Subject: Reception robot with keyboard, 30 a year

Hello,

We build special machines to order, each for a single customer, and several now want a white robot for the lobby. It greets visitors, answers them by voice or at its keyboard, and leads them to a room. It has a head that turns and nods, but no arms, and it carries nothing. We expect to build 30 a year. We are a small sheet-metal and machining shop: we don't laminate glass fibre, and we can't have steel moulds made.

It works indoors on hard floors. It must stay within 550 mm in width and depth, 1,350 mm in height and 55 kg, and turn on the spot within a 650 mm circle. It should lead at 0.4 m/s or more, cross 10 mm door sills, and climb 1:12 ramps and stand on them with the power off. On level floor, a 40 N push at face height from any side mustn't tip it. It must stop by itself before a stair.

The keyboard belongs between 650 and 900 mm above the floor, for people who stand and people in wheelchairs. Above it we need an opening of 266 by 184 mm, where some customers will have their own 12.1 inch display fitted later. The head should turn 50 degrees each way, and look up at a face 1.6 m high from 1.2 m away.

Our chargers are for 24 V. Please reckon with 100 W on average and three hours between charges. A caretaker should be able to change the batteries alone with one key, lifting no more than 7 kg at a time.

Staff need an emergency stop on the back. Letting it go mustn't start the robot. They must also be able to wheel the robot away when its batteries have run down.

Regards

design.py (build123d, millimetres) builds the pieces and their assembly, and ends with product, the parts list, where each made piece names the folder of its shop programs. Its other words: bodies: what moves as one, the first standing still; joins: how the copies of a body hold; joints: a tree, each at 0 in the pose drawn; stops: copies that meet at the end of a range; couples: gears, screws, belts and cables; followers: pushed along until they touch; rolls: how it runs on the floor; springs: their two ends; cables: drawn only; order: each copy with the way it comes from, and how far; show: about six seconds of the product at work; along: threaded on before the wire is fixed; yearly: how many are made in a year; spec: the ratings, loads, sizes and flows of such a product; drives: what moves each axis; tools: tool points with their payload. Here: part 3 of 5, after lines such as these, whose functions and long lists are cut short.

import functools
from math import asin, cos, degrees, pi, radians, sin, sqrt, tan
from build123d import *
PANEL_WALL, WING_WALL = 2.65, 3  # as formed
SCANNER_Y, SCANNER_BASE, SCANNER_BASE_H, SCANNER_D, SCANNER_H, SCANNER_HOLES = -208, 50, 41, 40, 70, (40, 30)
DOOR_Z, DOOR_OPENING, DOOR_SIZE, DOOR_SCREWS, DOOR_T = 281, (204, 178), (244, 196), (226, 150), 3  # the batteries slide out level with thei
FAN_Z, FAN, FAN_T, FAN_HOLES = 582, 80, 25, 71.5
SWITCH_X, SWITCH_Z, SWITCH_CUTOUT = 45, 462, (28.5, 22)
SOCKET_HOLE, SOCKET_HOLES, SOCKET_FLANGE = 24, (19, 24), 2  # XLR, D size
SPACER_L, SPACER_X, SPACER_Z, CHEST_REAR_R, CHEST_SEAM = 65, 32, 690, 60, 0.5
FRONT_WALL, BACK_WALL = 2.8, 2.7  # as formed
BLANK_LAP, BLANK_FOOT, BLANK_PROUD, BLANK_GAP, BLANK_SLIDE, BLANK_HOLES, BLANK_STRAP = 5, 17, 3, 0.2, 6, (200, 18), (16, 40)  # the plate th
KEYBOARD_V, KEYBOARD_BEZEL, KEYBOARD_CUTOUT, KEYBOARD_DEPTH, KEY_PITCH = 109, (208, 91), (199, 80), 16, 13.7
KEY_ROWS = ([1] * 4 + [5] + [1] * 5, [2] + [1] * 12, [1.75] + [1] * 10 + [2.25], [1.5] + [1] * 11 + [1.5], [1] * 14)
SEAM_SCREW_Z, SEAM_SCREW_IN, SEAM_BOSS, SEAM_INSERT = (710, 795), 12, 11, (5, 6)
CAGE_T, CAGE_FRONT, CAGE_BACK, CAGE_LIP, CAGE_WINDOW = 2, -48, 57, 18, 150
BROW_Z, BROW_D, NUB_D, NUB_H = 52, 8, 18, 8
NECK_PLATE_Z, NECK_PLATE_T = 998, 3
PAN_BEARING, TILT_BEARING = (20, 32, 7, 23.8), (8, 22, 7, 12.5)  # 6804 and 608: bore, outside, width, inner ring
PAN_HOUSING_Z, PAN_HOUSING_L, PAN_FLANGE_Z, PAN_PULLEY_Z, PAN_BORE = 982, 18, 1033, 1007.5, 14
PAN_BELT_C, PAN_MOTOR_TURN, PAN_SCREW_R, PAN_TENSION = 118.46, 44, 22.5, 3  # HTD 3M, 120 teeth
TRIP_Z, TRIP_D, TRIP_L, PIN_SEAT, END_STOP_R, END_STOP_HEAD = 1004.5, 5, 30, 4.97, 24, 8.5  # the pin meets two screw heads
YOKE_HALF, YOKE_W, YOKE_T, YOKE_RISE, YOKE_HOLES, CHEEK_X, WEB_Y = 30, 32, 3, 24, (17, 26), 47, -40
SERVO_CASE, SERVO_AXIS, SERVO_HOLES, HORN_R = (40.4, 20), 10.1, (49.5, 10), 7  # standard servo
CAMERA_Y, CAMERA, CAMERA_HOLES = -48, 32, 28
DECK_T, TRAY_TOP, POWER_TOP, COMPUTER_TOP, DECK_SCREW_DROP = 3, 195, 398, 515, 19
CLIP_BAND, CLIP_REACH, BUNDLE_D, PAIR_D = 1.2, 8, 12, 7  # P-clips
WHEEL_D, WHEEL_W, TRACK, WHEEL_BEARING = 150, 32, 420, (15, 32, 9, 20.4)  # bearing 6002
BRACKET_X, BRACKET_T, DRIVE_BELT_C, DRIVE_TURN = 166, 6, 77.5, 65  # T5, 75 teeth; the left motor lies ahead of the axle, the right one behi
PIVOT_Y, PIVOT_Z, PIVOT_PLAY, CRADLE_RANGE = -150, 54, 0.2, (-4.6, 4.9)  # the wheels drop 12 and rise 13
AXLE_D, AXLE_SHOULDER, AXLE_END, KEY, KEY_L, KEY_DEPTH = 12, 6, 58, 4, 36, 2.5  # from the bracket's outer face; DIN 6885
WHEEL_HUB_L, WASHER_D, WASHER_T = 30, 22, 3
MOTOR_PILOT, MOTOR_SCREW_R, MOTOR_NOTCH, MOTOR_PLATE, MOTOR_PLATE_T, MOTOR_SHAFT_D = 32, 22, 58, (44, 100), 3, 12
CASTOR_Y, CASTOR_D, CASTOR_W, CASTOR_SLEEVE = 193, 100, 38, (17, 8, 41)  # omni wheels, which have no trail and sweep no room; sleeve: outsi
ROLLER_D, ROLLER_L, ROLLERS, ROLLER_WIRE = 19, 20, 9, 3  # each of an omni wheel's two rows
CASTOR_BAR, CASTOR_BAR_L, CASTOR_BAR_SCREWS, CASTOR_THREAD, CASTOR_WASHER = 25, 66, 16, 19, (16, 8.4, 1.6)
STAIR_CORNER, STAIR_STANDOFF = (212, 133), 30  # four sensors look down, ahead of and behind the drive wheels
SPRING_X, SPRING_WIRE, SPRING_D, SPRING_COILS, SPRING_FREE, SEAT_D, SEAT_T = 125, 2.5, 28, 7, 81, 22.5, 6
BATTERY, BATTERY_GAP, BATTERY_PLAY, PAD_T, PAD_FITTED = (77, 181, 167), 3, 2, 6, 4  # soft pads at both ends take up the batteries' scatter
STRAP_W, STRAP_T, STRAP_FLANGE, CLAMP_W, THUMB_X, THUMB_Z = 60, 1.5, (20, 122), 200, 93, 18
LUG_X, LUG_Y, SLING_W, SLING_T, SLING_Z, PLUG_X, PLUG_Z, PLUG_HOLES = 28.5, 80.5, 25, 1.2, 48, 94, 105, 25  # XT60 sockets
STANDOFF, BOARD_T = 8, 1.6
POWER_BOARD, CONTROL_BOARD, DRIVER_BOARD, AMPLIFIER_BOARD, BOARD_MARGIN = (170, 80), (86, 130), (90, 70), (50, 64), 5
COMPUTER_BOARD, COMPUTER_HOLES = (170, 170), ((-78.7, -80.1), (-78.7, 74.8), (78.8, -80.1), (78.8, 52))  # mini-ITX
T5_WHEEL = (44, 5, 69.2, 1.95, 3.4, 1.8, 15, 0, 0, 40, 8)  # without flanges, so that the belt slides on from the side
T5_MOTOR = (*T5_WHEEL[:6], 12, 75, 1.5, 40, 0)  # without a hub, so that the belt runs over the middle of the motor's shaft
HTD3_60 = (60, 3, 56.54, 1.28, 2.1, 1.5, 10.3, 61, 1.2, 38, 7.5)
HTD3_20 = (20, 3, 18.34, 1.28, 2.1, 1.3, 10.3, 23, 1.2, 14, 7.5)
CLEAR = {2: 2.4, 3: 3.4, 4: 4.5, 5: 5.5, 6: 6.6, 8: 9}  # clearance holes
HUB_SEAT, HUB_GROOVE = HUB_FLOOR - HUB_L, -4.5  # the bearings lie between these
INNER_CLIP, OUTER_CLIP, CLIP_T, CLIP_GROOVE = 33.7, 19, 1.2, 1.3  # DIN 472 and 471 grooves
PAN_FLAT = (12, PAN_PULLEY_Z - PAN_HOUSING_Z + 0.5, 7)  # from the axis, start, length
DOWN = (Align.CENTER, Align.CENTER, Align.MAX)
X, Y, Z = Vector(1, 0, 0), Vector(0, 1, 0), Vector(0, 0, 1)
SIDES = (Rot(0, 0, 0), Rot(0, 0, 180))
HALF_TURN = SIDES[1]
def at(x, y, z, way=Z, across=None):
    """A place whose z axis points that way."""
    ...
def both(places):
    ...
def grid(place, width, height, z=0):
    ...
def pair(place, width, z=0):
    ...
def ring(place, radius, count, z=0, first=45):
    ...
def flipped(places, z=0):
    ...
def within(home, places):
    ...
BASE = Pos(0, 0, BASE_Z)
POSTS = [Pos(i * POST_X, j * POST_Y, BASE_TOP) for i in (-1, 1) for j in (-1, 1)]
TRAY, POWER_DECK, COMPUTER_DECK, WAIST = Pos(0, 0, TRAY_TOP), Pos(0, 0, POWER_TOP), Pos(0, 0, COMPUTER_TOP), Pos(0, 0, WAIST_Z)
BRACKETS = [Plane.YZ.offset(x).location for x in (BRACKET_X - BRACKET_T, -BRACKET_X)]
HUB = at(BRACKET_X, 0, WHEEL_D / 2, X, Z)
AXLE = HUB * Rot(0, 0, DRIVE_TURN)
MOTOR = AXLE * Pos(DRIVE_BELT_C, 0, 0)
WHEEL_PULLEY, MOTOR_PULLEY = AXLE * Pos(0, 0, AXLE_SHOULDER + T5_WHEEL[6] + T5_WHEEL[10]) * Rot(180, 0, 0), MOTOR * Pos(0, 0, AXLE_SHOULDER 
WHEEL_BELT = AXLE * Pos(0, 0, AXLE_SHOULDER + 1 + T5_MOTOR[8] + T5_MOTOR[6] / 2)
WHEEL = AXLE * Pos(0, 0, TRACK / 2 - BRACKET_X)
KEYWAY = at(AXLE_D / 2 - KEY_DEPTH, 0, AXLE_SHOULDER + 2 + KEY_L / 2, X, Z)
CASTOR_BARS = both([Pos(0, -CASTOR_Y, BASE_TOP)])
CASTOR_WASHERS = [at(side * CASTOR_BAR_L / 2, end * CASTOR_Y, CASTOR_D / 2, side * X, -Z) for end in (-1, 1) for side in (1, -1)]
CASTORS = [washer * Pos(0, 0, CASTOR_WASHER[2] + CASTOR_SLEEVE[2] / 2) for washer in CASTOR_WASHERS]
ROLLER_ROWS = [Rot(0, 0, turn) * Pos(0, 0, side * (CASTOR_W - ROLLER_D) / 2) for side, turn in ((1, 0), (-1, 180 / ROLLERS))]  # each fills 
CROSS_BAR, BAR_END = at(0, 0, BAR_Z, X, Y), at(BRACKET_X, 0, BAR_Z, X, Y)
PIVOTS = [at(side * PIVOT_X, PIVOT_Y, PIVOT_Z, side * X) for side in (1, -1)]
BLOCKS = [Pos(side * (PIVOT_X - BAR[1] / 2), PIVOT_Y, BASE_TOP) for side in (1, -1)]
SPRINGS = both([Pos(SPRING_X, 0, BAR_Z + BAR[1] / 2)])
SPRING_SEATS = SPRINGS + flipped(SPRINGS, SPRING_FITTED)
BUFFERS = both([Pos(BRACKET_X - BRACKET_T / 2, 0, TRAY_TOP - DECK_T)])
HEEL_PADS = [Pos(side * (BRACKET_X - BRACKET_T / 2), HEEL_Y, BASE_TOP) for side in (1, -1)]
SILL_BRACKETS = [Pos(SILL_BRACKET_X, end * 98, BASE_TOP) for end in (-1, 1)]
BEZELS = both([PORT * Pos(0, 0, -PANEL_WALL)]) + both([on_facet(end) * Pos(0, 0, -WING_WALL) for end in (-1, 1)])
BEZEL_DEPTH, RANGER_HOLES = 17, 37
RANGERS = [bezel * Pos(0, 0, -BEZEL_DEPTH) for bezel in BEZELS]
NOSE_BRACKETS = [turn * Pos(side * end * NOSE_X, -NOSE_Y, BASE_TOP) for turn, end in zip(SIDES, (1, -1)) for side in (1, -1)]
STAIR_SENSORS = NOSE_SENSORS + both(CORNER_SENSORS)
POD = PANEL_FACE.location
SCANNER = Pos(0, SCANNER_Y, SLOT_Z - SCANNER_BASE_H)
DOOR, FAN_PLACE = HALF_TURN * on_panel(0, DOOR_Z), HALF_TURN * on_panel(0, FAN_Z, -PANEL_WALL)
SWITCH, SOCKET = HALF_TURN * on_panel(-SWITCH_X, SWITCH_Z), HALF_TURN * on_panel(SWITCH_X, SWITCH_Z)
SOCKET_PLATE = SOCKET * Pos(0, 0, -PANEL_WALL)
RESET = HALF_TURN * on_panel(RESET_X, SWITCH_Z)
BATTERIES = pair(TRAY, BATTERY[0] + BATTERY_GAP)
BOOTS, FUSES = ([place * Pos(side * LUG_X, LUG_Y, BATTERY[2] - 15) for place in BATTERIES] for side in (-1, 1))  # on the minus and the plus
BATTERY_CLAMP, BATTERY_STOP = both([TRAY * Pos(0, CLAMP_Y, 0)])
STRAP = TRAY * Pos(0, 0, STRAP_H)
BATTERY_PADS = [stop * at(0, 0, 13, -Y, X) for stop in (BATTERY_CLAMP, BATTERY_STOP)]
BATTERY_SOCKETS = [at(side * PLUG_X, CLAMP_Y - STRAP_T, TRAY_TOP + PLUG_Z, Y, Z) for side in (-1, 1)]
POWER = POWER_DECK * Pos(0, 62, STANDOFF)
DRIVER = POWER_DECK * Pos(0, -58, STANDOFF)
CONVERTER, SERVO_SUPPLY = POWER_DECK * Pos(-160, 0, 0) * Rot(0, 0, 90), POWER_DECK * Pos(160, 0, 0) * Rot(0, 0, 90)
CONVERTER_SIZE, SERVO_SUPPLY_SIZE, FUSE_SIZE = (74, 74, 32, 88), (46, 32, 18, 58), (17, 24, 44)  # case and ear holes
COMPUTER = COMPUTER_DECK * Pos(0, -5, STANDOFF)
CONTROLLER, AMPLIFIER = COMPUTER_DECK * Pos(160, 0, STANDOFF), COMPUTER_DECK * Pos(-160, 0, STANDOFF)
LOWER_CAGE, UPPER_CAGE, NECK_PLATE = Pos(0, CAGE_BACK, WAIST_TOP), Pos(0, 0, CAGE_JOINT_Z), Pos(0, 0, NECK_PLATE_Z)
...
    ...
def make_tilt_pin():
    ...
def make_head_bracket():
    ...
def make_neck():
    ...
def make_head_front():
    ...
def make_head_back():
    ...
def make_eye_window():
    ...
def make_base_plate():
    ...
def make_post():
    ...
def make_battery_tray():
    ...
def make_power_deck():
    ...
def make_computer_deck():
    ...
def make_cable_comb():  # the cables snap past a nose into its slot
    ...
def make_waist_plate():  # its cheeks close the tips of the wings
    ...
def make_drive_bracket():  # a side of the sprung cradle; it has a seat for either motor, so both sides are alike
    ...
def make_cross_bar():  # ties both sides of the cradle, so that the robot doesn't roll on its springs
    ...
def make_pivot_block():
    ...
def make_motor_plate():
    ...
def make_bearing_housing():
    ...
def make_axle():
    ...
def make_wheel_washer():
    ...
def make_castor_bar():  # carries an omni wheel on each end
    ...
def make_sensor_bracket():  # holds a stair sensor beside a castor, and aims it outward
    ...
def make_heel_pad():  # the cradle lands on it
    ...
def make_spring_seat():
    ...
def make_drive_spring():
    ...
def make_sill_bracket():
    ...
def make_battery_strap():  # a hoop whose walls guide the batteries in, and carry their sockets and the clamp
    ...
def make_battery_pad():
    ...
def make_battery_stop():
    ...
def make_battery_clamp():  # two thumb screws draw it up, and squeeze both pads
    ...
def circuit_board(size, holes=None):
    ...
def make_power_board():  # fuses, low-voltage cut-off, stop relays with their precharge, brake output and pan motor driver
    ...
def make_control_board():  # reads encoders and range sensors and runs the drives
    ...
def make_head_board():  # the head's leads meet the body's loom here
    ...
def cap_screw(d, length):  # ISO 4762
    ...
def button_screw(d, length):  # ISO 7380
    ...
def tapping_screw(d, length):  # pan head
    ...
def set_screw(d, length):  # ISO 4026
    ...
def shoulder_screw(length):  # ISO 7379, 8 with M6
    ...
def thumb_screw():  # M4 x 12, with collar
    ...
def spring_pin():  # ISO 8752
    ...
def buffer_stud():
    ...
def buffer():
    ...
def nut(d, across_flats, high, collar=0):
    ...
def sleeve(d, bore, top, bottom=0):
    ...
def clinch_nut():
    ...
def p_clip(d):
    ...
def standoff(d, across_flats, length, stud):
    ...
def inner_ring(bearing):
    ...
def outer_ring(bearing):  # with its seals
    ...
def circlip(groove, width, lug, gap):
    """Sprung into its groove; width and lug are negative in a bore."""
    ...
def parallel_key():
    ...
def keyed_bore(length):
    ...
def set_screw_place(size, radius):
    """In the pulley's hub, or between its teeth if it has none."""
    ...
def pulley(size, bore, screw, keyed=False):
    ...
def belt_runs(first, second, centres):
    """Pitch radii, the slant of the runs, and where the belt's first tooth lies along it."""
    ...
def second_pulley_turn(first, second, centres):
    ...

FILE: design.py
@functools.cache
def timing_belt(first, second, centres, width, back, tooth):
    """Round the first pulley at the origin and the second on +x; tooth: half its root, half its tip, its height."""
    r1, r2, slant, phase = belt_runs(first, second, centres)
    run, land = centres * cos(slant), r1 - first[2] / 2 - 0.02
    length = 2 * run + r2 * (pi - 2 * slant) + r1 * (pi + 2 * slant)

    def point(s, h):
        s %= length
        for x, r, start, wrap in ((centres, r2, pi / 2 - slant, pi - 2 * slant), (0, r1, slant - pi / 2, pi + 2 * slant)):
            if s < run + r * wrap:
                angle, short = start - max(s - run, 0) / r, max(run - s, 0)
                return x + (r + h) * cos(angle) - short * sin(angle), (r + h) * sin(angle) + short * cos(angle)
            s -= run + r * wrap

    root, tip, high = tooth
    count = round(length / first[1])
    corners = [point(phase + k * length / count + u, -land - h) for k in range(count) for u, h in ((-root, 0), (-tip, high), (tip, high), (root, 0))]
    ends = [point(s, back) for s in (0, run, run + r2 * (pi - 2 * slant), 2 * run + r2 * (pi - 2 * slant))]
    with BuildPart() as belt:
        with BuildSketch():
            with BuildLine():
                Line(ends[0], ends[1])
                ThreePointArc(ends[1], (centres + r2 + back, 0), ends[2])
                Line(ends[2], ends[3])
                ThreePointArc(ends[3], (-r1 - back, 0), ends[0])
            make_face()
            Polygon(*corners[::-1], align=None, mode=Mode.SUBTRACT)
        extrude(amount=width / 2, both=True)
    return belt.part


@functools.cache
def drive_motor():  # planetary gearbox, motor, spring-applied brake and encoder
    with BuildPart() as motor:
        turned([(MOTOR_PILOT / 2, 4), (MOTOR_PILOT / 2, 0), (27.6, 0), (28, -0.4), (28, -61.5), (26, -61.5), (26, -153.5), (24, -154), (24, -181), (19, -181.5), (19, -193.5)])
        block((7, 24, 6), (0, 0, -193.5), DOWN)  # eight-way plug of motor, brake and encoder
        drill(ring(Pos(), MOTOR_SCREW_R, 4), 5, 0, -10)
        drill([Pos()], MOTOR_SHAFT_D + 0.2, 5, -8)
    return motor.part


def pan_motor():  # spur gear motor, 37 across, shaft 7 off its middle
    with BuildPart() as motor:
        for d, top, bottom in ((37, 0, -26.5), (34.5, -26.5, -57.3), (10, -57.3, -59.8), (32.5, -59.8, -61.4), (14, -61.4, -70.3)):
            rod([Pos(7, 0, 0)], d, top, bottom)
        block((6, 15, 7), (18, 0, -61.4), DOWN)  # six-way plug
        rod([Pos()], 12, 6, 0)
        drill(ring(Pos(7, 0, 0), 15.5, 6, 0, 0), 3, 0, -3.5)
        drill([Pos()], 6.1, 6, -6)
    return motor.part


@functools.cache
def motor_shaft(d, top, bottom, flat, flat_l):
    with BuildPart() as shaft:
        turned([(d / 2 - 0.4, top), (d / 2, top - 0.4), (d / 2, bottom)])
        block((2, d, flat_l), (flat - d / 2 + 1, 0, top), DOWN, Mode.SUBTRACT)
    return shaft.part


@functools.cache
def wheel_hub():
    with BuildPart() as hub:
        half = [(17, WHEEL_HUB_L / 2), (18, WHEEL_HUB_L / 2 - 1), (18, 5), (58, 5), (60, WHEEL_W / 2), (65, WHEEL_W / 2)]
        turned(half + [(r, -z) for r, z in half[::-1]])
        drill(ring(Pos(), 39, 6, 0, 0), 22, 6, -6)
        keyed_bore(20)
    return hub.part


@functools.cache
def tyre():
    with BuildPart() as tread:
        add(sleeve(WHEEL_D, 130, WHEEL_W / 2, -WHEEL_W / 2))
        fillet(edges().filter_by(GeomType.CIRCLE).sort_by(SortBy.RADIUS)[-2:], 6)
    return tread.part


@functools.cache
def castor_rollers():
    radius, pitch = CASTOR_D / 2, (CASTOR_D - ROLLER_D) / 2
    with BuildPart() as barrel:
        with BuildSketch():
            Circle(radius)
            with Locations((pitch, 0)):
                Rectangle(ROLLER_D, ROLLER_L, align=(Align.MIN, Align.CENTER), mode=Mode.INTERSECT)
        revolve(axis=Axis((pitch, 0, 0), Y))
    with BuildPart() as row:
        with BuildSketch():
            RegularPolygon(pitch + ROLLER_WIRE / 2, ROLLERS, major_radius=False, rotation=180 / ROLLERS)
            RegularPolygon(pitch - ROLLER_WIRE / 2, ROLLERS, major_radius=False, rotation=180 / ROLLERS, mode=Mode.SUBTRACT)
        extrude(amount=ROLLER_WIRE / 2, both=True)
        with PolarLocations(0, ROLLERS):
            add(barrel.part)
    return row.part


@functools.cache
def castor_wheel():  # the omni wheel's hub, with a spoke between each two barrels
    pitch = (CASTOR_D - ROLLER_D) / 2
    with BuildPart() as hub:
        half = [(15, CASTOR_W / 2), (15, 14), (CASTOR_D / 2 - ROLLER_D - 1, 14)]
        turned(half + [(r, -z) for r, z in half[::-1]])
        for row in ROLLER_ROWS:
            for spoke in ring(row, 15, ROLLERS, first=180 / ROLLERS):
                block((pitch - 8, 2.4, 8), spoke, (Align.MIN, Align.CENTER, Align.CENTER))
            add(row * castor_rollers(), mode=Mode.SUBTRACT)
        drill([Pos()], CASTOR_SLEEVE[0] + 0.2, CASTOR_W, -CASTOR_W)
    return hub.part


@functools.cache
def castor_sleeve():  # its axle sleeve with the inner rings of two ball bearings; the bolt clamps only this
    outside, bore, length = CASTOR_SLEEVE
    half = [(outside / 2 + 1, length / 2), (outside / 2 + 1, CASTOR_W / 2 + 0.3), (outside / 2, CASTOR_W / 2 + 0.3)]
    with BuildPart() as body:
        turned(half + [(r, -z) for r, z in half[::-1]])
        drill([Pos()], bore + 0.1, length, -length)
    return body.part


@functools.cache
def flanged_bush():
    with BuildPart() as bush:
        turned([(7.5, 1), (7.5, 0), (5.02, 0), (5.02, -5.7), (4.7, -6.5)], [(4.02, 1), (4.02, -6.5)])
    return bush.part


@functools.cache
def grommet():
    with BuildPart() as body:
        turned([(11, 2), (12, 1), (12, 0), (9.95, 0), (9.95, -3.1), (10.45, -3.1), (9.5, -7)], [(9.5, 2), (8.7, 1), (8.7, -7)])
        for turn in (0, 60, 120):  # slits, which let its fingers spring
            block((30, 2, 7), Rot(0, 0, turn), DOWN, Mode.SUBTRACT)
    return body.part


@functools.cache
def battery():
    with BuildPart() as case:
        extrude(opening(BATTERY[:2], 4), amount=BATTERY[2])
        for side in (-1, 1):
            block((20, 22, 15), (side * LUG_X, LUG_Y - 1, BATTERY[2]), DOWN, Mode.SUBTRACT)
        add(battery_terminals(), mode=Mode.SUBTRACT)
    return case.part


@functools.cache
def battery_terminals():
    with BuildPart() as lugs:
        for side in (-1, 1):
            block((12, 2, 16), (side * LUG_X, LUG_Y, BATTERY[2] - 18))
            block((12, 8, 3), (side * LUG_X, LUG_Y, BATTERY[2] - 18), DOWN)  # potted in the lid
            drill([at(side * LUG_X, LUG_Y, BATTERY[2] - 7, Y)], 5.4, 1, -1)
    return lugs.part


def lug_cover():
    extrude(opening((17, 19), 3), amount=14.5)
    block((11.96, 1.96, 13), mode=Mode.SUBTRACT)


@functools.cache
def terminal_boot():
    with BuildPart() as boot:
        lug_cover()
        rod([at(0, 0, 8, Y)], 7, 14, 9)
    return boot.part


@functools.cache
def fuse_holder():
    with BuildPart() as holder:
        block(FUSE_SIZE, (0, 10.5, 14.5), (Align.CENTER, Align.MIN, Align.MAX))
        fillet(edges().filter_by(Axis.Y), 3)
        lug_cover()
        block((11, 4, 11), (0, 9, 1))
    return holder.part


@functools.cache
def battery_sling():  # a band that is stretched round the case, with a loop for the hand
    with BuildPart() as sling:
        with BuildSketch(Plane.XY.offset(SLING_Z)):
            with Locations((0, BATTERY[1] / 2)):
                Circle(32 + SLING_T)
                Circle(32, mode=Mode.SUBTRACT)
            RectangleRounded(BATTERY[0] + 2 * SLING_T, BATTERY[1] + 2 * SLING_T, 4 + SLING_T)
            RectangleRounded(*BATTERY[:2], 4, mode=Mode.SUBTRACT)
        extrude(amount=SLING_W / 2, both=True)
    return sling.part


@functools.cache
def battery_socket():  # XT60, whose contacts lie sunk in the housing on plug and socket alike
    with BuildPart() as socket:
        extrude(opening((34, 16), 3), amount=-5)
        extrude(Pos(0, 0, -14) * opening((16, 8.5), 1), amount=17)
        block((13.6, 6.2, 8), (0, 0, 3), DOWN, Mode.SUBTRACT)
        drill(pair(Pos(), PLUG_HOLES), 3, 0, -5)
    return socket.part


def eared_case(size, fins=0):
    length, width, high, holes = size
    with BuildPart() as case:
        extrude(opening((length, width), 3), amount=high)
        extrude(opening((holes + 10, 16), 4), amount=3)
        drill(pair(Pos(), holes), CLEAR[4], 3, 0)
        for k in range(fins):
            block((length, 3.5, high / 4), (0, (k - (fins - 1) / 2) * 7, high), DOWN, Mode.SUBTRACT)
    return case.part


def module(size, parts, sink=None, holes=None):
    """A bought board with its larger parts: (x, y, length, width, height)."""
    with BuildPart() as board:
        circuit_board(size, holes)
        if sink:
            add(sink, mode=Mode.SUBTRACT)
        for x, y, *room in parts:
            block(room, (x, y, BOARD_T))
    return board.part


def heat_sink(x, y, length, width, high):
    with BuildPart() as sink:
        block((length, width, high), (x, y, BOARD_T))
        pins = pair(Pos(x, y, 0), length - 10)
        rod(pins, 3, BOARD_T, 0)
        rod(pins, 5, 0, -2)
        for k in range(count := int(width // 5) - 1):
            block((length, 3.2, high - 4), (x, y + (k - (count - 1) / 2) * 5.2, BOARD_T + 4), mode=Mode.SUBTRACT)
    return sink.part


@functools.cache
def ranger():
    with BuildPart() as case:
        block((29.5, 13, 13.5), (0, 0, -1.5))
        with BuildSketch():
            SlotOverall(44.5, 7.5)
        extrude(amount=-1.5)
        block((10, 6, 6), (0, 0, -1.5), DOWN)  # three-way plug
        drill(pair(Pos(), RANGER_HOLES), 3.2, 0, -1.5)
        drill(pair(Pos(), 19), 7, 12, 11)
    return case.part


def scanner():
    with BuildPart() as case:
        extrude(opening((SCANNER_BASE, SCANNER_BASE), 4), amount=SCANNER_BASE_H - 3)
        turned([(SCANNER_D / 2 - 3, SCANNER_H), (SCANNER_D / 2, SCANNER_H - 3), (SCANNER_D / 2, 0)])
        drill(grid(Pos(), *SCANNER_HOLES), 3, 6, 0)
    return case.part


def key_mat(mode=Mode.ADD):
    block((14 * KEY_PITCH + 3, 5 * KEY_PITCH + 3, 1), (0, 0, -2.5), DOWN, mode)


def keyboard_case():
    with BuildPart() as case:
        extrude(opening(KEYBOARD_BEZEL, 4), amount=1.5)
        extrude(opening([side - 1 for side in KEYBOARD_CUTOUT], 3), amount=-KEYBOARD_DEPTH)
        block((14 * KEY_PITCH + 1, 5 * KEY_PITCH + 1, 4), (0, 0, 1.5), DOWN, Mode.SUBTRACT)
        key_mat(Mode.SUBTRACT)
        drill(within(KEYBOARD, KEYBOARD_SCREWS), 3, -CAGE_T, -CAGE_T - 8)
    return case.part


def keyboard_keys():
    with BuildPart() as keys:
        key_mat()
        block((14 * KEY_PITCH + 0.6, 5 * KEY_PITCH + 0.6, 2), (0, 0, -2.5))
        with BuildSketch(Plane.XY.offset(-0.5)):
            for row, widths in enumerate(KEY_ROWS):
                for k, width in enumerate(widths):
                    with Locations(((sum(widths[:k]) + width / 2 - 7) * KEY_PITCH, (row - 2) * KEY_PITCH)):
                        Rectangle(width * KEY_PITCH - 1.4, KEY_PITCH - 1.4)
        extrude(amount=4, taper=15)
    return keys.part


@functools.cache
def speaker():
    with BuildPart() as body:
        turned([(6, -2), (17.4, -0.7), (17.4, 0), (20, 0), (20, -1.5), (16.3, -3.7), (8.5, -3.7), (8.5, -5.5)])
    return body.part


def fan():
    with BuildPart() as frame:
        extrude(opening((FAN, FAN), 4), amount=-FAN_T)
        drill([Pos()], 76.4, 0, -FAN_T)
        drill(grid(Pos(), FAN_HOLES, FAN_HOLES), 4.3, 0, -FAN_T)
        rod([Pos()], 35, 0, -3)
        for turn in (0, 90):
            block((FAN - 2, 4, 3), Rot(0, 0, turn), DOWN)
    return frame.part


def fan_rotor():
    with BuildPart() as rotor:
        rod([Pos()], 35, -3, 1 - FAN_T)
        for blade in ring(Pos(0, 0, -14), 26, 7):
            block((20, 1.2, 20), blade * Rot(40, 0, 0), Align.CENTER)
    return rotor.part


def main_switch():
    with BuildPart() as case:
        extrude(opening((31, 25), 1.5), amount=2.2)
        extrude(opening([side - 0.2 for side in SWITCH_CUTOUT], 1), amount=-17)
        with BuildSketch(Plane.XZ):  # snap wedges
            Polygon(*mirrored([(14, -11), (15.2, -PANEL_WALL - 0.1), (14, -PANEL_WALL - 0.1)]), align=None)
        extrude(amount=4.8, both=True)
        for x in (0, 10):
            for y in (-5.5, 5.5):
                block((0.8, 6.3, 9), (x, y, -17), DOWN)
    return case.part


def main_switch_rocker():
    with BuildPart() as rocker:
        with BuildSketch(Plane.XZ):
            Polygon((-12, 2.2), (12, 2.2), (11.5, 6), (0, 3.6), (-12, 3), align=None)
        extrude(amount=9, both=True)
    return rocker.part


def charge_socket():  # its contacts are female, so the battery's voltage can't be touched
    with BuildPart() as shell:
        extrude(opening((26, 31), 3.5), amount=SOCKET_FLANGE)
        rod([Pos()], 23.6, 0, -20)
        turned([(9.6, SOCKET_FLANGE), (9.6, -14)], [(7.9, SOCKET_FLANGE), (7.9, -14)], Mode.SUBTRACT)
        contacts = [Pos(-4, 0, 0), Pos(4, 0, 0), Pos(0, -4, 0)]
        rod(contacts, 3, -20, -27)
        drill(contacts, 2.6, SOCKET_FLANGE, -12)
        drill(within(SOCKET, SOCKET_SCREWS), 3.2, 0, -SOCKET_FLANGE)
    return shell.part


def button_body(rows=(0,)):
    with BuildPart() as body:
        turned([(8.2, 2), (9, 1.2), (9, 0), (8, 0), (8, -15), (7, -15), (7, -26)])
        for x in (-4, 4):
            for y in rows:
                block((0.5, 2.8, 7), (x, y, -26), DOWN)
        drill([Pos()], 12, 2, -1)
        drill([Pos()], 13, -1, -2)
    return body.part


def button_cap():
    with BuildPart() as cap:
        turned([(6, 2.3), (6, -1), (6.5, -1), (6.5, -2)])
    return cap.part


def stop_body():
    with BuildPart() as body:
        turned([(14, 11), (14.75, 10), (14.75, 0), (11, 0), (11, -14), (9, -14), (9, -20)])
    return body.part


def stop_head():
    with BuildPart() as head:
        turned([(9, 39), (16, 37.5), (20, 33), (20, 20), (9, 20), (9, 11)])
    return head.part


def stop_contacts():
    with BuildPart() as contacts:
        block((30, 38, 8), (0, 0, -14), DOWN)
        block((20, 38, 25), (0, 0, -22), DOWN)
        drill([Pos()], 18, -14, -20)
    return contacts.part


@functools.cache
def limit_switch():
    with BuildPart() as case:
        block((19.8, 10.2, LIMIT_T), (0, 2.2, 0))
        drill(pair(Pos(), LIMIT_PITCH), 2.35, LIMIT_T, 0)
        drill([Pos(*LEVER_PIVOT, 1.3)], 1.3, 3.8, 0)
        for x in (-8, 0.8, 8):
            block((0.5, 6.4, 3.2), (x, -6.1, 1.6))
    return case.part


@functools.cache
def limit_lever():
    with BuildPart() as lever:
        block((16.4, 0.3, 3.6), Pos(*LEVER_PIVOT, 1.4) * Rot(0, 0, LEVER_RISE), (Align.MIN, Align.CENTER, Align.MIN))
        rod([Pos(*LEVER_PIVOT, 1.4)], 1.2, 3.6, 0)
        block((2, 3.6, 3.6), Pos(ROLLER[0] + 0.4, ROLLER[1] - 1.7, 1.4) * Rot(0, 0, LEVER_RISE))
        rod([Pos(*ROLLER, 1.7)], 4.8, 3, 0)
    return lever.part


def servo_case():
    middle = SERVO_AXIS - SERVO_CASE[0] / 2
    with BuildPart() as case:
        extrude(Pos(middle, 0, -26.7) * opening(SERVO_CASE, 1), amount=36.7)
        extrude(Pos(middle, 0, 0) * opening((54.5, SERVO_CASE[1]), 1.6), amount=2.5)
        rod([Pos()], 13, 11.6, 10)
        drill(within(SERVO, SERVO_SCREWS), 4.4, 0, -2.5)
        drill([Pos()], 6, 11.6, 8)
    return case.part


def servo_output():  # spline, with its metal disc horn
    top = CHEEK_X - YOKE_HALF
    with BuildPart() as output:
        turned([(2.7, top + 1.8), (2.7, top), (10, top), (10, top - 3), (4.5, top - 3), (4.5, 12), (2.95, 12), (2.95, 8)])
        drill(within(SERVO, HORN_SCREWS), 3, -YOKE_T, -YOKE_T - 3)
    return output.part


@functools.cache
def camera():
    with BuildPart() as board:
        block((CAMERA, CAMERA, BOARD_T), align=DOWN)
        drill(grid(Pos(), CAMERA_HOLES, CAMERA_HOLES), 2.4, 0, -BOARD_T)
        block((16, 16, 6))
        rod([Pos()], 14, 17, 6)  # M12 lens
        block((10, 5, 4), (0, -9, -BOARD_T), DOWN)  # USB plug
    return board.part


def aerial():
    with BuildPart() as dome:
        with BuildSketch(Plane.XZ):
            Ellipse(NUB_D / 2, NUB_H)
            Rectangle(NUB_D, NUB_H, align=(Align.MIN, Align.MIN), mode=Mode.INTERSECT)
        revolve(axis=Axis.Z)
        rod([Pos()], 6, 0, -6)
    return dome.part


@functools.cache
def dowel(d, length):  # ISO 8734
    with BuildPart() as pin:
        turned([(0.4 * d, length), (d / 2, length - 0.1 * d), (d / 2, 0.1 * d), (0.4 * d, 0)])
    return pin.part


# ================================================================ fasteners, by size
BOARD_SCREWS = LOWER_BOARD_SCREWS + UPPER_BOARD_SCREWS
STANDOFFS = [screw * Pos(0, 0, -BOARD_T - STANDOFF) for screw in BOARD_SCREWS]
MOTOR_TURN = Rot(0, 0, second_pulley_turn(T5_WHEEL, T5_MOTOR, DRIVE_BELT_C))
PAN_MOTOR_SHAFT = PAN_MOTOR * Rot(0, 0, second_pulley_turn(HTD3_60, HTD3_20, PAN_BELT_C))
PAN_PINION = PAN_MOTOR_SHAFT * Pos(0, 0, PAN_PULLEY_Z - NECK_PLATE_Z)
WHEEL_BEARINGS = [AXLE * Pos(0, 0, z) for z in (HUB_SEAT, HUB_GROOVE - WHEEL_BEARING[2])]
PAN_BEARINGS = [PAN * Pos(0, 0, z) for z in (0, PAN_HOUSING_L - PAN_BEARING[2])]
WHEEL_WASHER = WHEEL * Pos(0, 0, WHEEL_HUB_L / 2)
WHEEL_SCREWS = [WHEEL_WASHER * Pos(0, 0, WASHER_T)]
WHEEL_SET_SCREWS = [WHEEL_PULLEY * set_screw_place(T5_WHEEL, AXLE_D / 2 - KEY_DEPTH + KEY + 12)]
MOTOR_SET_SCREWS = [MOTOR_PULLEY * MOTOR_TURN * set_screw_place(T5_MOTOR, MOTOR_SHAFT_D / 2 - 1 + 16)]
PAN_SET_SCREWS = [PAN_PULLEY * set_screw_place(HTD3_60, PAN_FLAT[0] + 6)]
PINION_SET_SCREWS = [PAN_PINION * set_screw_place(HTD3_20, 2.5 + 4)]
BUSHES = flipped(PIVOTS, 1 + PIVOT_PLAY)
BUFFER_NUTS, FAN_NUTS = [place * Pos(0, 0, DECK_T) for place in BUFFERS], flipped(FAN_SCREWS, -PANEL_WALL - FAN_T)
LIMIT_WASHERS = flipped(LIMIT_SCREWS, -LIMIT_T - NECK_PLATE_T)
LIMIT_NUTS = [washer * Pos(0, 0, 0.3) for washer in LIMIT_WASHERS]
DOOR_RAILS = pair(DOOR, DOOR_SCREWS[0], -PANEL_WALL) + [BLANK_BOTTOM * Pos(0, 0, -FRONT_WALL) * Rot(0, 0, 90)]  # the third takes the display plate's screws

# Sheet that is thinner than its screw carries a self-clinching nut on its far face.
CLINCHED = {
    "Battery tray-1": flipped(STRAP_SCREWS, -STRAP_T - DECK_T) + flipped(STOP_SCREWS, -CAGE_T - DECK_T) + flipped(SEAT_SCREWS[2:], -SEAT_T - DECK_T) + flipped(both(WING_SCREWS[:2] + SILL_SCREWS[2:]), -WING_WALL - DECK_T),
    "Power deck-1": flipped(CONVERTER_SCREWS, -3 - DECK_T),
    "Battery strap-1": flipped(THUMB_SCREWS, -CAGE_T - STRAP_T),
    "Computer deck-1": flipped(both(WING_SCREWS[2:]), -WING_WALL - DECK_T),
    "Waist plate-1": flipped(CAGE_FOOT_SCREWS, -CAGE_T - DECK_T) + flipped(FOOT_SCREWS, -5 - DECK_T),
    "Lower cage-1": flipped(CAGE_JOINT_SCREWS, -2 * CAGE_T) + flipped(SPACERS + STAYS, -CAGE_T) + flipped(CLIP_SCREWS[1:], -2 * CLIP_BAND - CAGE_T),
    "Upper cage-1": flipped(NECK_PLATE_SCREWS, -NECK_PLATE_T - CAGE_T) + flipped(CLIP_SCREWS[:1], -2 * CLIP_BAND - CAGE_T),
    "Scanner shelf-1": flipped(SHELF_SCREWS, -PANEL_WALL - CAGE_T),
    **{f"Sill bracket-{k}": flipped([screw], -WING_WALL - DECK_T) for k, screw in enumerate(both(SILL_SCREWS[:2]), 1)},
    **{f"Door rail-{k}": flipped(DOOR_SCREW_PLACES[2 * k - 2:2 * k], -DOOR_T - PANEL_WALL - DECK_T) for k in (1, 2)},
    "Door rail-3": flipped(PLATE_SCREWS, -BLANK_PROUD - FRONT_WALL - DECK_T),
}

# Screws without a lock nut get medium thread locker, but not those that touch ABS, which it cracks.
FASTENERS = {
    "Button screw M3x6": ("ISO7380 M3x6", STAIR_SCREWS + SCANNER_SCREWS + BOARD_SCREWS + COMB_SCREWS + PAN_MOTOR_SCREWS + NECK_SCREWS + SERVO_SCREWS + CUP_SCREWS + TILT_PIN_SCREWS + HORN_SCREWS + PLUG_SCREWS + BLANK_SCREWS),
    "Button screw M3x8": ("ISO7380 M3x8", SOCKET_SCREWS),
    "Cap screw M3x8": ("ISO4762 M3x8", KEYBOARD_SCREWS + COVER_SCREWS + HEAD_SCREWS + YOKE_SCREWS + PAN_HOUSING_SCREWS),
    "Cap screw M2x12": ("ISO4762 M2x12", LIMIT_SCREWS),
    "Seam screw": ("ISO7380 M4x8", SEAM_SCREWS),
    "Button screw M4x8": ("ISO7380 M4x8", both(SILL_SCREWS + WING_SCREWS) + CONVERTER_SCREWS + STRAP_SCREWS + STOP_SCREWS + CAGE_FOOT_SCREWS + CAGE_JOINT_SCREWS + NECK_PLATE_SCREWS + SHELF_SCREWS + CLIP_SCREWS),
    "Button screw M4x10": ("ISO7380 M4x10", both(SILL_BRACKET_SCREWS + PANEL_SCREWS) + FOOT_SCREWS + CHEST_SCREWS + STAY_SCREWS + NOSE_SCREWS),
    "Button screw M4x12": ("ISO7380 M4x12", DOOR_SCREW_PLACES + SEAT_SCREWS + PLATE_SCREWS),
    "Button screw M4x35": ("ISO7380 M4x35", FAN_SCREWS),
    "Cap screw M4x8": ("ISO4762 M4x8", both(TENSION_SCREWS)),
    "Cap screw M4x12": ("ISO4762 M4x12", both(HUB_SCREWS)),
    "Cap screw M5x8": ("ISO4762 M5x8", END_STOPS),
    "Button screw M5x12": ("ISO7380 M5x12", both(WHEEL_SCREWS + MOTOR_SCREWS) + DECK_SCREWS),
    "Button screw M6x16": ("ISO7380 M6x16", POST_FOOT_SCREWS + POST_TOP_SCREWS + BLOCK_FOOT_SCREWS + CASTOR_BAR_FOOT_SCREWS + both(BAR_END_SCREWS)),
    "Cap screw M8x55": ("ISO4762 M8x55", CASTOR_BOLTS),
    "Tapping screw 2.2": ("TAPPING 2.2x6.5", CAMERA_SCREWS),
    "Tapping screw 2.9": ("TAPPING 2.9x9.5", RANGER_SCREWS + FACE_SCREWS + JUNCTION_SCREWS),
    "Tapping screw 3.5": ("TAPPING 3.5x13", POD_SCREWS + CAP_SCREWS),
    "Set screw M3x4": ("ISO4026 M3x4", PINION_SET_SCREWS),
    "Set screw M4x6": ("ISO4026 M4x6", PAN_SET_SCREWS),
    "Set screw M5x12": ("ISO4026 M5x12", both(WHEEL_SET_SCREWS)),
    "Set screw M5x16": ("ISO4026 M5x16", both(MOTOR_SET_SCREWS)),
    "Washer M2": ("ISO7089 M2", LIMIT_WASHERS),
    "Nut M2": ("ISO4032 M2", LIMIT_NUTS),
    "Lock nut M4": ("ISO10511 M4", FAN_NUTS),
    "Lock nut M6": ("ISO7040 M6", BUFFER_NUTS),
    "Washer M8": ("ISO7089 M8", CASTOR_WASHERS),
    "Clinch nut M4": ("CLINCH M4", sum(CLINCHED.values(), [])),
    "Insert M3": ("INSERT M3x4", HEAD_INSERTS + BLANK_INSERTS),
    "Insert M4": ("INSERT M4x6", SEAM_INSERTS),
    "Spring pin": ("slotted spring pin ISO 8752 3 x 16, heavy duty, 6.32 kN", DECK_PINS + both(BAR_END_PINS)),
    "Thumb screw": ("knurled thumb screw M4 x 12, with collar, head 16 x 9.5", THUMB_SCREWS),
}

if __name__ == "__main__":
    bezel, bracket, housing, axle, wing, sill = make_sensor_bezel(), make_drive_bracket(), make_bearing_housing(), make_axle(), make_wing(), make_sill()
    post, sill_bracket, spring, seat, rail = make_post(), make_sill_bracket(), make_drive_spring(), make_spring_seat(), make_door_rail()
    foot, clamp, window, washer = make_chest_foot(), make_keyboard_clamp(), make_eye_window(), make_wheel_washer()
    motor_plate, pad, comb, cover_pad, pivot = make_motor_plate(), make_battery_pad(), make_cable_comb(), make_cover_pad(), make_pivot_block()
    castor_bar, sensor_bracket, heel_pad, plate_strap = make_castor_bar(), make_sensor_bracket(), make_heel_pad(), make_plate_strap()
    driver_sink, computer_sink = heat_sink(0, 0, 70, 40, 20), heat_sink(5, -5, 60, 60, 32)
    assembly = Compound(children=[
        BASE * make_base_plate(),  # Base plate-1
        *[place * post for place in POSTS],  # Post
        TRAY * make_battery_tray(),  # Battery tray-1
        POWER_DECK * make_power_deck(),  # Power deck-1
        COMPUTER_DECK * make_computer_deck(),  # Computer deck-1
        WAIST * make_waist_plate(),  # Waist plate-1
        *[place * grommet() for place in GROMMET_PLACES],  # Grommet
        *[place * comb for place in COMBS],  # Cable comb
        *[place * p_clip(BUNDLE_D) for place in BUNDLE_CLIPS],  # Large cable clip
        PAIR_CLIP * p_clip(PAIR_D),  # Small cable clip-1
        *[place * sill_bracket for place in both(SILL_BRACKETS)],  # Sill bracket

        *[place * bracket for place in BRACKETS],  # Drive bracket
        CROSS_BAR * make_cross_bar(),  # Cross bar-1
        *[place * pivot for place in BLOCKS],  # Pivot block
        *[place * flanged_bush() for place in BUSHES],  # Pivot bush
        *[place * shoulder_screw(10) for place in PIVOTS],  # Pivot screw
        *[place * spring for place in SPRINGS],  # Drive spring
        *[place * seat for place in SPRING_SEATS],  # Spring seat
        *[place * buffer() for place in BUFFERS],  # Buffer
        *[place * buffer_stud() for place in BUFFERS],  # Buffer stud
        *[place * heel_pad for place in HEEL_PADS],  # Heel pad
        *[side * HUB * housing for side in SIDES],  # Bearing housing
        *[side * AXLE * axle for side in SIDES],  # Axle
        *[place * inner_ring(WHEEL_BEARING) for place in both(WHEEL_BEARINGS)],  # Wheel bearing inner ring
        *[place * outer_ring(WHEEL_BEARING) for place in both(WHEEL_BEARINGS)],  # Wheel bearing outer ring
        *[side * AXLE * Pos(0, 0, HUB_GROOVE) * circlip(INNER_CLIP, -3.2, -5.4, 20) for side in SIDES],  # Bore circlip
        *[side * AXLE * KEYWAY * parallel_key() for side in SIDES],  # Key
        *[side * MOTOR * motor_plate for side in SIDES],  # Motor plate
        *[side * MOTOR * drive_motor() for side in SIDES],  # Wheel motor
        *[side * MOTOR * MOTOR_TURN * motor_shaft(MOTOR_SHAFT_D, 25, -8, MOTOR_SHAFT_D - 1, 19) for side in SIDES],  # Wheel motor shaft
        *[side * WHEEL_PULLEY * pulley(T5_WHEEL, AXLE_D, 5, True) for side in SIDES],  # Wheel pulley
        *[side * MOTOR_PULLEY * MOTOR_TURN * pulley(T5_MOTOR, MOTOR_SHAFT_D, 5) for side in SIDES],  # Motor pulley
        *[side * WHEEL_BELT * timing_belt(T5_WHEEL, T5_MOTOR, DRIVE_BELT_C, 10, 0.5, (1.3, 0.9, 1.2)) for side in SIDES],  # Wheel belt
        *[side * WHEEL * wheel_hub() for side in SIDES],  # Wheel hub
        *[side * WHEEL * tyre() for side in SIDES],  # Tyre
        *[side * WHEEL_WASHER * washer for side in SIDES],  # Wheel washer

        *[place * castor_bar for place in CASTOR_BARS],  # Castor bar
        *[place * castor_sleeve() for place in CASTORS],  # Castor sleeve
        *[place * castor_wheel() for place in CASTORS],  # Castor wheel
        *[place * row * castor_rollers() for place in CASTORS for row in ROLLER_ROWS],  # Castor rollers
        *[place * sensor_bracket for place in NOSE_BRACKETS],  # Sensor bracket

        *[place * battery() for place in BATTERIES],  # Battery
        *[place * battery_terminals() for place in BATTERIES],  # Battery terminals
        *[place * terminal_boot() for place in BOOTS],  # Terminal boot
        *[place * fuse_holder() for place in FUSES],  # Main fuse
        *[place * battery_sling() for place in BATTERIES],  # Battery sling
        *[place * battery_socket() for place in BATTERY_SOCKETS],  # Battery socket
        BATTERY_STOP * make_battery_stop(),  # Battery stop-1
        BATTERY_CLAMP * make_battery_clamp(),  # Battery clamp-1
        *[place * pad for place in BATTERY_PADS],  # Battery pad
        STRAP * make_battery_strap(),  # Battery strap-1
        *[place * standoff(3, 5.5, STANDOFF, 6) for place in STANDOFFS],  # Standoff
        POWER * make_power_board(),  # Power board-1
        DRIVER * module(DRIVER_BOARD, [(-24, -29, 16, 10, 14), (24, -29, 16, 10, 14), (0, 29, 16, 10, 14), (27, 30, 10, 6, 7)], driver_sink),  # Wheel driver-1
        DRIVER * driver_sink,  # Wheel driver heat sink-1
        CONVERTER * eared_case(CONVERTER_SIZE, 9),  # Converter-1
        SERVO_SUPPLY * eared_case(SERVO_SUPPLY_SIZE, 3),  # Servo supply-1
        COMPUTER * module(COMPUTER_BOARD, [(-10, 72, 120, 26, 30), (58, -5, 9, 130, 30), (-68, -50, 10, 20, 12), (0, -76, 44, 8, 9), (-45, -20, 22, 22, 4)], computer_sink, COMPUTER_HOLES),  # Computer-1
        COMPUTER * computer_sink,  # Computer heat sink-1
        CONTROLLER * make_control_board(),  # Control board-1
        AMPLIFIER * module(AMPLIFIER_BOARD, [(0, -26, 22, 8, 10), (0, 26, 22, 8, 10), (0, 0, 20, 20, 12)]),  # Amplifier-1

        make_front_panel(),  # Front panel-1
        HALF_TURN * make_back_panel(),  # Back panel-1
        *[side * wing for side in SIDES],  # Wing
        *[side * sill for side in SIDES],  # Sill
        *[place * bezel for place in BEZELS],  # Sensor bezel
        *[place * ranger() for place in RANGERS],  # Range sensor
        *[place * ranger() for place in STAIR_SENSORS],  # Stair sensor
        *[place * standoff(3, 5.5, STAIR_STANDOFF, 6) for place in STAIR_STANDOFFS],  # Sensor standoff
        POD * make_pod(),  # Pod-1
        SCANNER * make_scanner_shelf(),  # Scanner shelf-1
        SCANNER * scanner(),  # Laser scanner-1
        DOOR * make_battery_door(),  # Battery door-1
        *[place * rail for place in DOOR_RAILS],  # Door rail
        FAN_PLACE * fan(),  # Fan-1
        FAN_PLACE * fan_rotor(),  # Fan rotor-1
        SWITCH * main_switch(),  # Main switch-1
        SWITCH * main_switch_rocker(),  # Main switch rocker-1
        SOCKET * charge_socket(),  # Charge socket-1
        SOCKET_PLATE * make_socket_plate(),  # Socket plate-1
        RESET * button_body(),  # Reset button body-1
        RESET * button_cap(),  # Reset button cap-1
        RESET * Pos(0, 0, -PANEL_WALL - 3) * nut(16, 18, 3),  # Reset button nut-1

        LOWER_CAGE * make_lower_cage(),  # Lower cage-1
        UPPER_CAGE * make_upper_cage(),  # Upper cage-1
        *[place * standoff(4, 7, SPACER_L, 8) for place in SPACERS],  # Spacer
        make_chest_front(),  # Chest front-1
        make_chest_back(),  # Chest back-1
        CAPS[0] * make_right_shoulder_cap(),  # Right shoulder cap-1
        CAPS[1] * make_left_shoulder_cap(),  # Left shoulder cap-1
        make_left_seam_rail(),  # Left seam rail-1
        make_right_seam_rail(),  # Right seam rail-1
        *[place * foot for place in CHEST_FEET],  # Chest foot
        KEYBOARD_SEAT * make_keyboard_gasket(),  # Keyboard gasket-1
        KEYBOARD * keyboard_case(),  # Keyboard-1
        KEYBOARD * keyboard_keys(),  # Keys-1
        *[place * clamp for place in KEYBOARD_CLAMPS],  # Keyboard clamp
        BLANK * make_display_plate(),  # Display plate-1
        *[place * plate_strap for place in BLANK_STRAPS],  # Plate strap
        *[place * Pos(0, 0, -FRONT_WALL) * speaker() for place in GRILLES],  # Loudspeaker
        STOP * stop_body(),  # Stop button body-1
        STOP * stop_head(),  # Stop button head-1
        STOP * sleeve(29, 22, -BACK_WALL, -BACK_WALL - 6),  # Stop button nut-1
        STOP * stop_contacts(),  # Stop button contacts-1
        RELEASE * button_body((-2.5, 2.5)),  # Release button body-1
        RELEASE * button_cap(),  # Release button cap-1
        RELEASE * Pos(0, 0, -BACK_WALL - 3) * nut(16, 18, 3),  # Release button nut-1
        TOP_COVER * make_top_cover(),  # Top cover-1
        *[place * cover_pad for place in COVER_PADS],  # Cover pad

        NECK_PLATE * make_neck_plate(),  # Neck plate-1
        PAN * make_pan_housing(),  # Pan housing-1
        PAN * make_pan_shaft(),  # Pan shaft-1
        *[place * inner_ring(PAN_BEARING) for place in PAN_BEARINGS],  # Pan bearing inner ring
        *[place * outer_ring(PAN_BEARING) for place in PAN_BEARINGS],  # Pan bearing outer ring
        PAN * Pos(0, 0, -CLIP_T) * circlip(OUTER_CLIP, 2.6, 4, 14),  # Shaft circlip-1
        PAN_PULLEY * pulley(HTD3_60, 25, 4),  # Pan pulley-1
        TRIP_PIN * dowel(TRIP_D, TRIP_L),  # Trip pin-1
        PAN_MOTOR_CASE * pan_motor(),  # Pan motor-1
        PAN_MOTOR_SHAFT * motor_shaft(6, 21, -6, 5.5, 12),  # Pan motor shaft-1
        PAN_PINION * pulley(HTD3_20, 6, 3),  # Pan pinion-1
        PAN_BELT * Pos(0, 0, 13.85) * timing_belt(HTD3_60, HTD3_20, PAN_BELT_C, 9, 0.85, (0.9, 0.5, 1.1)),  # Pan belt-1
        *[place * limit_switch() for place in LIMITS],  # Limit switch
        *[place * limit_lever() for place in LIMITS],  # Limit switch lever
        YOKE * make_servo_cheek(),  # Servo cheek-1
        YOKE * make_bearing_cheek(),  # Bearing cheek-1
        YOKE * make_neck(),  # Neck-1
        MICROPHONE * sleeve(9.7, 0, 0, -4.5),  # Microphone-1
        JUNCTION * make_head_board(),  # Head board-1
        SERVO * servo_case(),  # Tilt servo-1
        SERVO * servo_output(),  # Tilt servo output-1
        CUP * make_bearing_cup(),  # Bearing cup-1
        CUP * Pos(0, 0, 5) * inner_ring(TILT_BEARING),  # Tilt bearing inner ring-1
        CUP * Pos(0, 0, 5) * outer_ring(TILT_BEARING),  # Tilt bearing outer ring-1
        TILT_PIN * make_tilt_pin(),  # Tilt pin-1
        HEAD * make_head_bracket(),  # Head bracket-1
        HEAD * make_head_front(),  # Head front-1
        HEAD * make_head_back(),  # Head back-1
        *[place * window for place in EYES],  # Eye window
        *[place * camera() for place in CAMERAS],  # Camera
        BROW * sleeve(BROW_D, 0, 0, -11),  # Brow sensor-1
        NUB * aerial(),  # Aerial-1

        *[place * button_screw(3, 6) for place in FASTENERS["Button screw M3x6"][1]],  # Button screw M3x6
        *[place * button_screw(3, 8) for place in FASTENERS["Button screw M3x8"][1]],  # Button screw M3x8
        *[place * cap_screw(3, 8) for place in FASTENERS["Cap screw M3x8"][1]],  # Cap screw M3x8
        *[place * cap_screw(2, 12) for place in FASTENERS["Cap screw M2x12"][1]],  # Cap screw M2x12
        *[place * button_screw(4, 8) for place in FASTENERS["Seam screw"][1]],  # Seam screw
        *[place * button_screw(4, 8) for place in FASTENERS["Button screw M4x8"][1]],  # Button screw M4x8
        *[place * button_screw(4, 10) for place in FASTENERS["Button screw M4x10"][1]],  # Button screw M4x10
        *[place * button_screw(4, 12) for place in FASTENERS["Button screw M4x12"][1]],  # Button screw M4x12
        *[place * button_screw(4, 35) for place in FASTENERS["Button screw M4x35"][1]],  # Button screw M4x35
        *[place * cap_screw(4, 8) for place in FASTENERS["Cap screw M4x8"][1]],  # Cap screw M4x8
        *[place * cap_screw(4, 12) for place in FASTENERS["Cap screw M4x12"][1]],  # Cap screw M4x12
        *[place * cap_screw(5, 8) for place in FASTENERS["Cap screw M5x8"][1]],  # Cap screw M5x8
        *[place * button_screw(5, 12) for place in FASTENERS["Button screw M5x12"][1]],  # Button screw M5x12
        *[place * button_screw(6, 16) for place in FASTENERS["Button screw M6x16"][1]],  # Button screw M6x16
        *[place * cap_screw(8, 55) for place in FASTENERS["Cap screw M8x55"][1]],  # Cap screw M8x55
        *[place * tapping_screw(2.2, 6.5) for place in FASTENERS["Tapping screw 2.2"][1]],  # Tapping screw 2.2
        *[place * tapping_screw(2.9, 9.5) for place in FASTENERS["Tapping screw 2.9"][1]],  # Tapping screw 2.9
        *[place * tapping_screw(3.5, 13) for place in FASTENERS["Tapping screw 3.5"][1]],  # Tapping screw 3.5
        *[place * set_screw(3, 4) for place in FASTENERS["Set screw M3x4"][1]],  # Set screw M3x4
        *[place * set_screw(4, 6) for place in FASTENERS["Set screw M4x6"][1]],  # Set screw M4x6
        *[place * set_screw(5, 12) for place in FASTENERS["Set screw M5x12"][1]],  # Set screw M5x12
        *[place * set_screw(5, 16) for place in FASTENERS["Set screw M5x16"][1]],  # Set screw M5x16
        *[place * sleeve(5, 2.2, 0.3) for place in FASTENERS["Washer M2"][1]],  # Washer M2
        *[place * nut(2, 4, 1.6) for place in FASTENERS["Nut M2"][1]],  # Nut M2
        *[place * nut(4, 7, 3.2, 1.8) for place in FASTENERS["Lock nut M4"][1]],  # Lock nut M4
        *[place * nut(6, 10, 5.2, 1.8) for place in FASTENERS["Lock nut M6"][1]],  # Lock nut M6
        *[place * sleeve(*CASTOR_WASHER) for place in FASTENERS["Washer M8"][1]],  # Washer M8
        *[place * clinch_nut() for place in FASTENERS["Clinch nut M4"][1]],  # Clinch nut M4
        *[place * sleeve(4, 3, 0, -4) for place in FASTENERS["Insert M3"][1]],  # Insert M3
        *[place * sleeve(SEAM_INSERT[0], 4, 0, -SEAM_INSERT[1]) for place in FASTENERS["Insert M4"][1]],  # Insert M4
        *[place * spring_pin() for place in FASTENERS["Spring pin"][1]],  # Spring pin
        *[place * thumb_screw() for place in FASTENERS["Thumb screw"][1]],  # Thumb screw
    ])


# ================================================================ the product
def xyz(vector):
    return [round(value, 4) + 0 for value in Vector(vector)]


def spot(place, x=0, y=0, z=0):
    return xyz((place * Pos(x, y, z)).position)


def axis(place, sign=1):
    return xyz(Plane(place).z_dir * sign)


def copies(name, *numbers):
    return [f"{name}-{number}" for number in numbers]


FASTENER_AT = {tuple(round(value, 1) for value in place.position): f"{name}-{k + 1}" for name, (_, places) in FASTENERS.items() for k, place in enumerate(places)}


def named(places):
    return [FASTENER_AT[tuple(round(value, 1) for value in place.position)] for place in places]


def put(names, way, travel=60):
    return [{"put": [names] if isinstance(names, str) else names, "from": xyz(way), "travel": travel}]


def fit(places, travel=22):
    """Screws and nuts, each along its own axis."""
    ways = {tuple(axis(place)) for place in places}
    return [step for way in sorted(ways) for step in put(named([place for place in places if tuple(axis(place)) == way]), way, travel)]


def group(name, first, *steps):
    return [{"group": name, "steps": [{"put": [first] if isinstance(first, str) else first}, *sum(steps, [])]}]


def nutted(name):
    """A sheet piece gets its nuts at the press, before it is fitted."""
    return group(name, name, fit(CLINCHED[name], 6))


def made(name, material, finish, **more):
    return {name: {"folder": name.lower().replace(" ", "_"), "material": material, "finish": finish, **more}}


def unit(bought, *parts):
    """A bought unit's parts: name, material, finish, grams and threads."""
    return {name: {"bought": bought, "material": material, "finish": finish, **({"grams": grams} if grams else {}), **({"threads": threads[0]} if threads else {})} for name, material, finish, grams, *threads in parts}


def thread(male, d, pitch, places, top, bottom):
    return [{"male": male, "d": d, "pitch": pitch, "from": spot(place, z=top), "to": spot(place, z=bottom)} for place in places]


def pulley_thread(size, d, pitch, bore):
    return thread(False, d, pitch, [set_screw_place(size, 0)], size[9] / 2 if size[10] else size[2] / 2 - size[3], bore / 2)


WHITE, BLACK, STEEL, ALUMINIUM, SHEET = "#e9ebe6 paint", "black plastic", "mild steel S235", "aluminium 6061-T6", "aluminium 5052-H32"
HERE = [Pos()]
PIECES = {}
for names, material, finish in (
        (("Front panel", "Back panel", "Wing", "Sill", "Chest front", "Battery door", "Display plate"), "ABS", WHITE),
        (("Pod", "Left shoulder cap", "Right shoulder cap", "Top cover", "Neck", "Head front", "Head back", "Sensor bezel"), "PA12", WHITE),
        (("Chest foot", "Left seam rail", "Right seam rail"), "PA12", "white plastic"), (("Eye window",), "acrylic", "#15171c plastic"), (("Cable comb",), "ABS", BLACK), (("Heel pad",), "rubber", "black rubber"),
        (("Base plate", "Battery tray", "Drive bracket", "Motor plate", "Spring seat", "Battery strap", "Wheel washer"), STEEL, "zinc steel"),
        (("Power deck", "Computer deck", "Lower cage", "Upper cage", "Neck plate", "Servo cheek", "Bearing cheek", "Head bracket", "Scanner shelf", "Keyboard clamp", "Plate strap", "Sill bracket", "Sensor bracket", "Battery stop", "Battery clamp", "Door rail", "Socket plate"), SHEET, "aluminium"),
        (("Waist plate",), SHEET, WHITE), (("Post", "Cross bar", "Castor bar", "Pivot block", "Bearing housing", "Pan housing", "Bearing cup"), ALUMINIUM, "aluminium"),
        (("Axle", "Pan shaft", "Tilt pin"), "steel C45", "blackened steel"), (("Drive spring",), "spring steel", "steel"), (("Battery pad", "Cover pad", "Keyboard gasket"), "foam", "#8d9190 rubber"),
        (("Power board", "Control board", "Head board"), "FR4", "green plastic")):
    for name in names:
        PIECES |= made(name, material, finish)
PIECES |= made("Chest back", "ABS", WHITE, inside="#8c8040 plastic")
PIECES |= {name: {"bought": bought} for name, (bought, _) in FASTENERS.items()}
PIECES["Seam screw"] |= {"finish": WHITE}
PIECES["Spring pin"] |= {"material": "spring steel", "finish": "blackened steel"}
PIECES["Thumb screw"] |= {"material": "steel", "finish": "zinc steel", "threads": thread(True, 4, 0.7, HERE, 0, -12)}
PIECES |= {f"{name} bearing {ring} ring": {"bought": f"BEARING {size}"} for name, size in (("Wheel", 6002), ("Pan", 6804), ("Tilt", 608)) for ring in ("inner", "outer")}
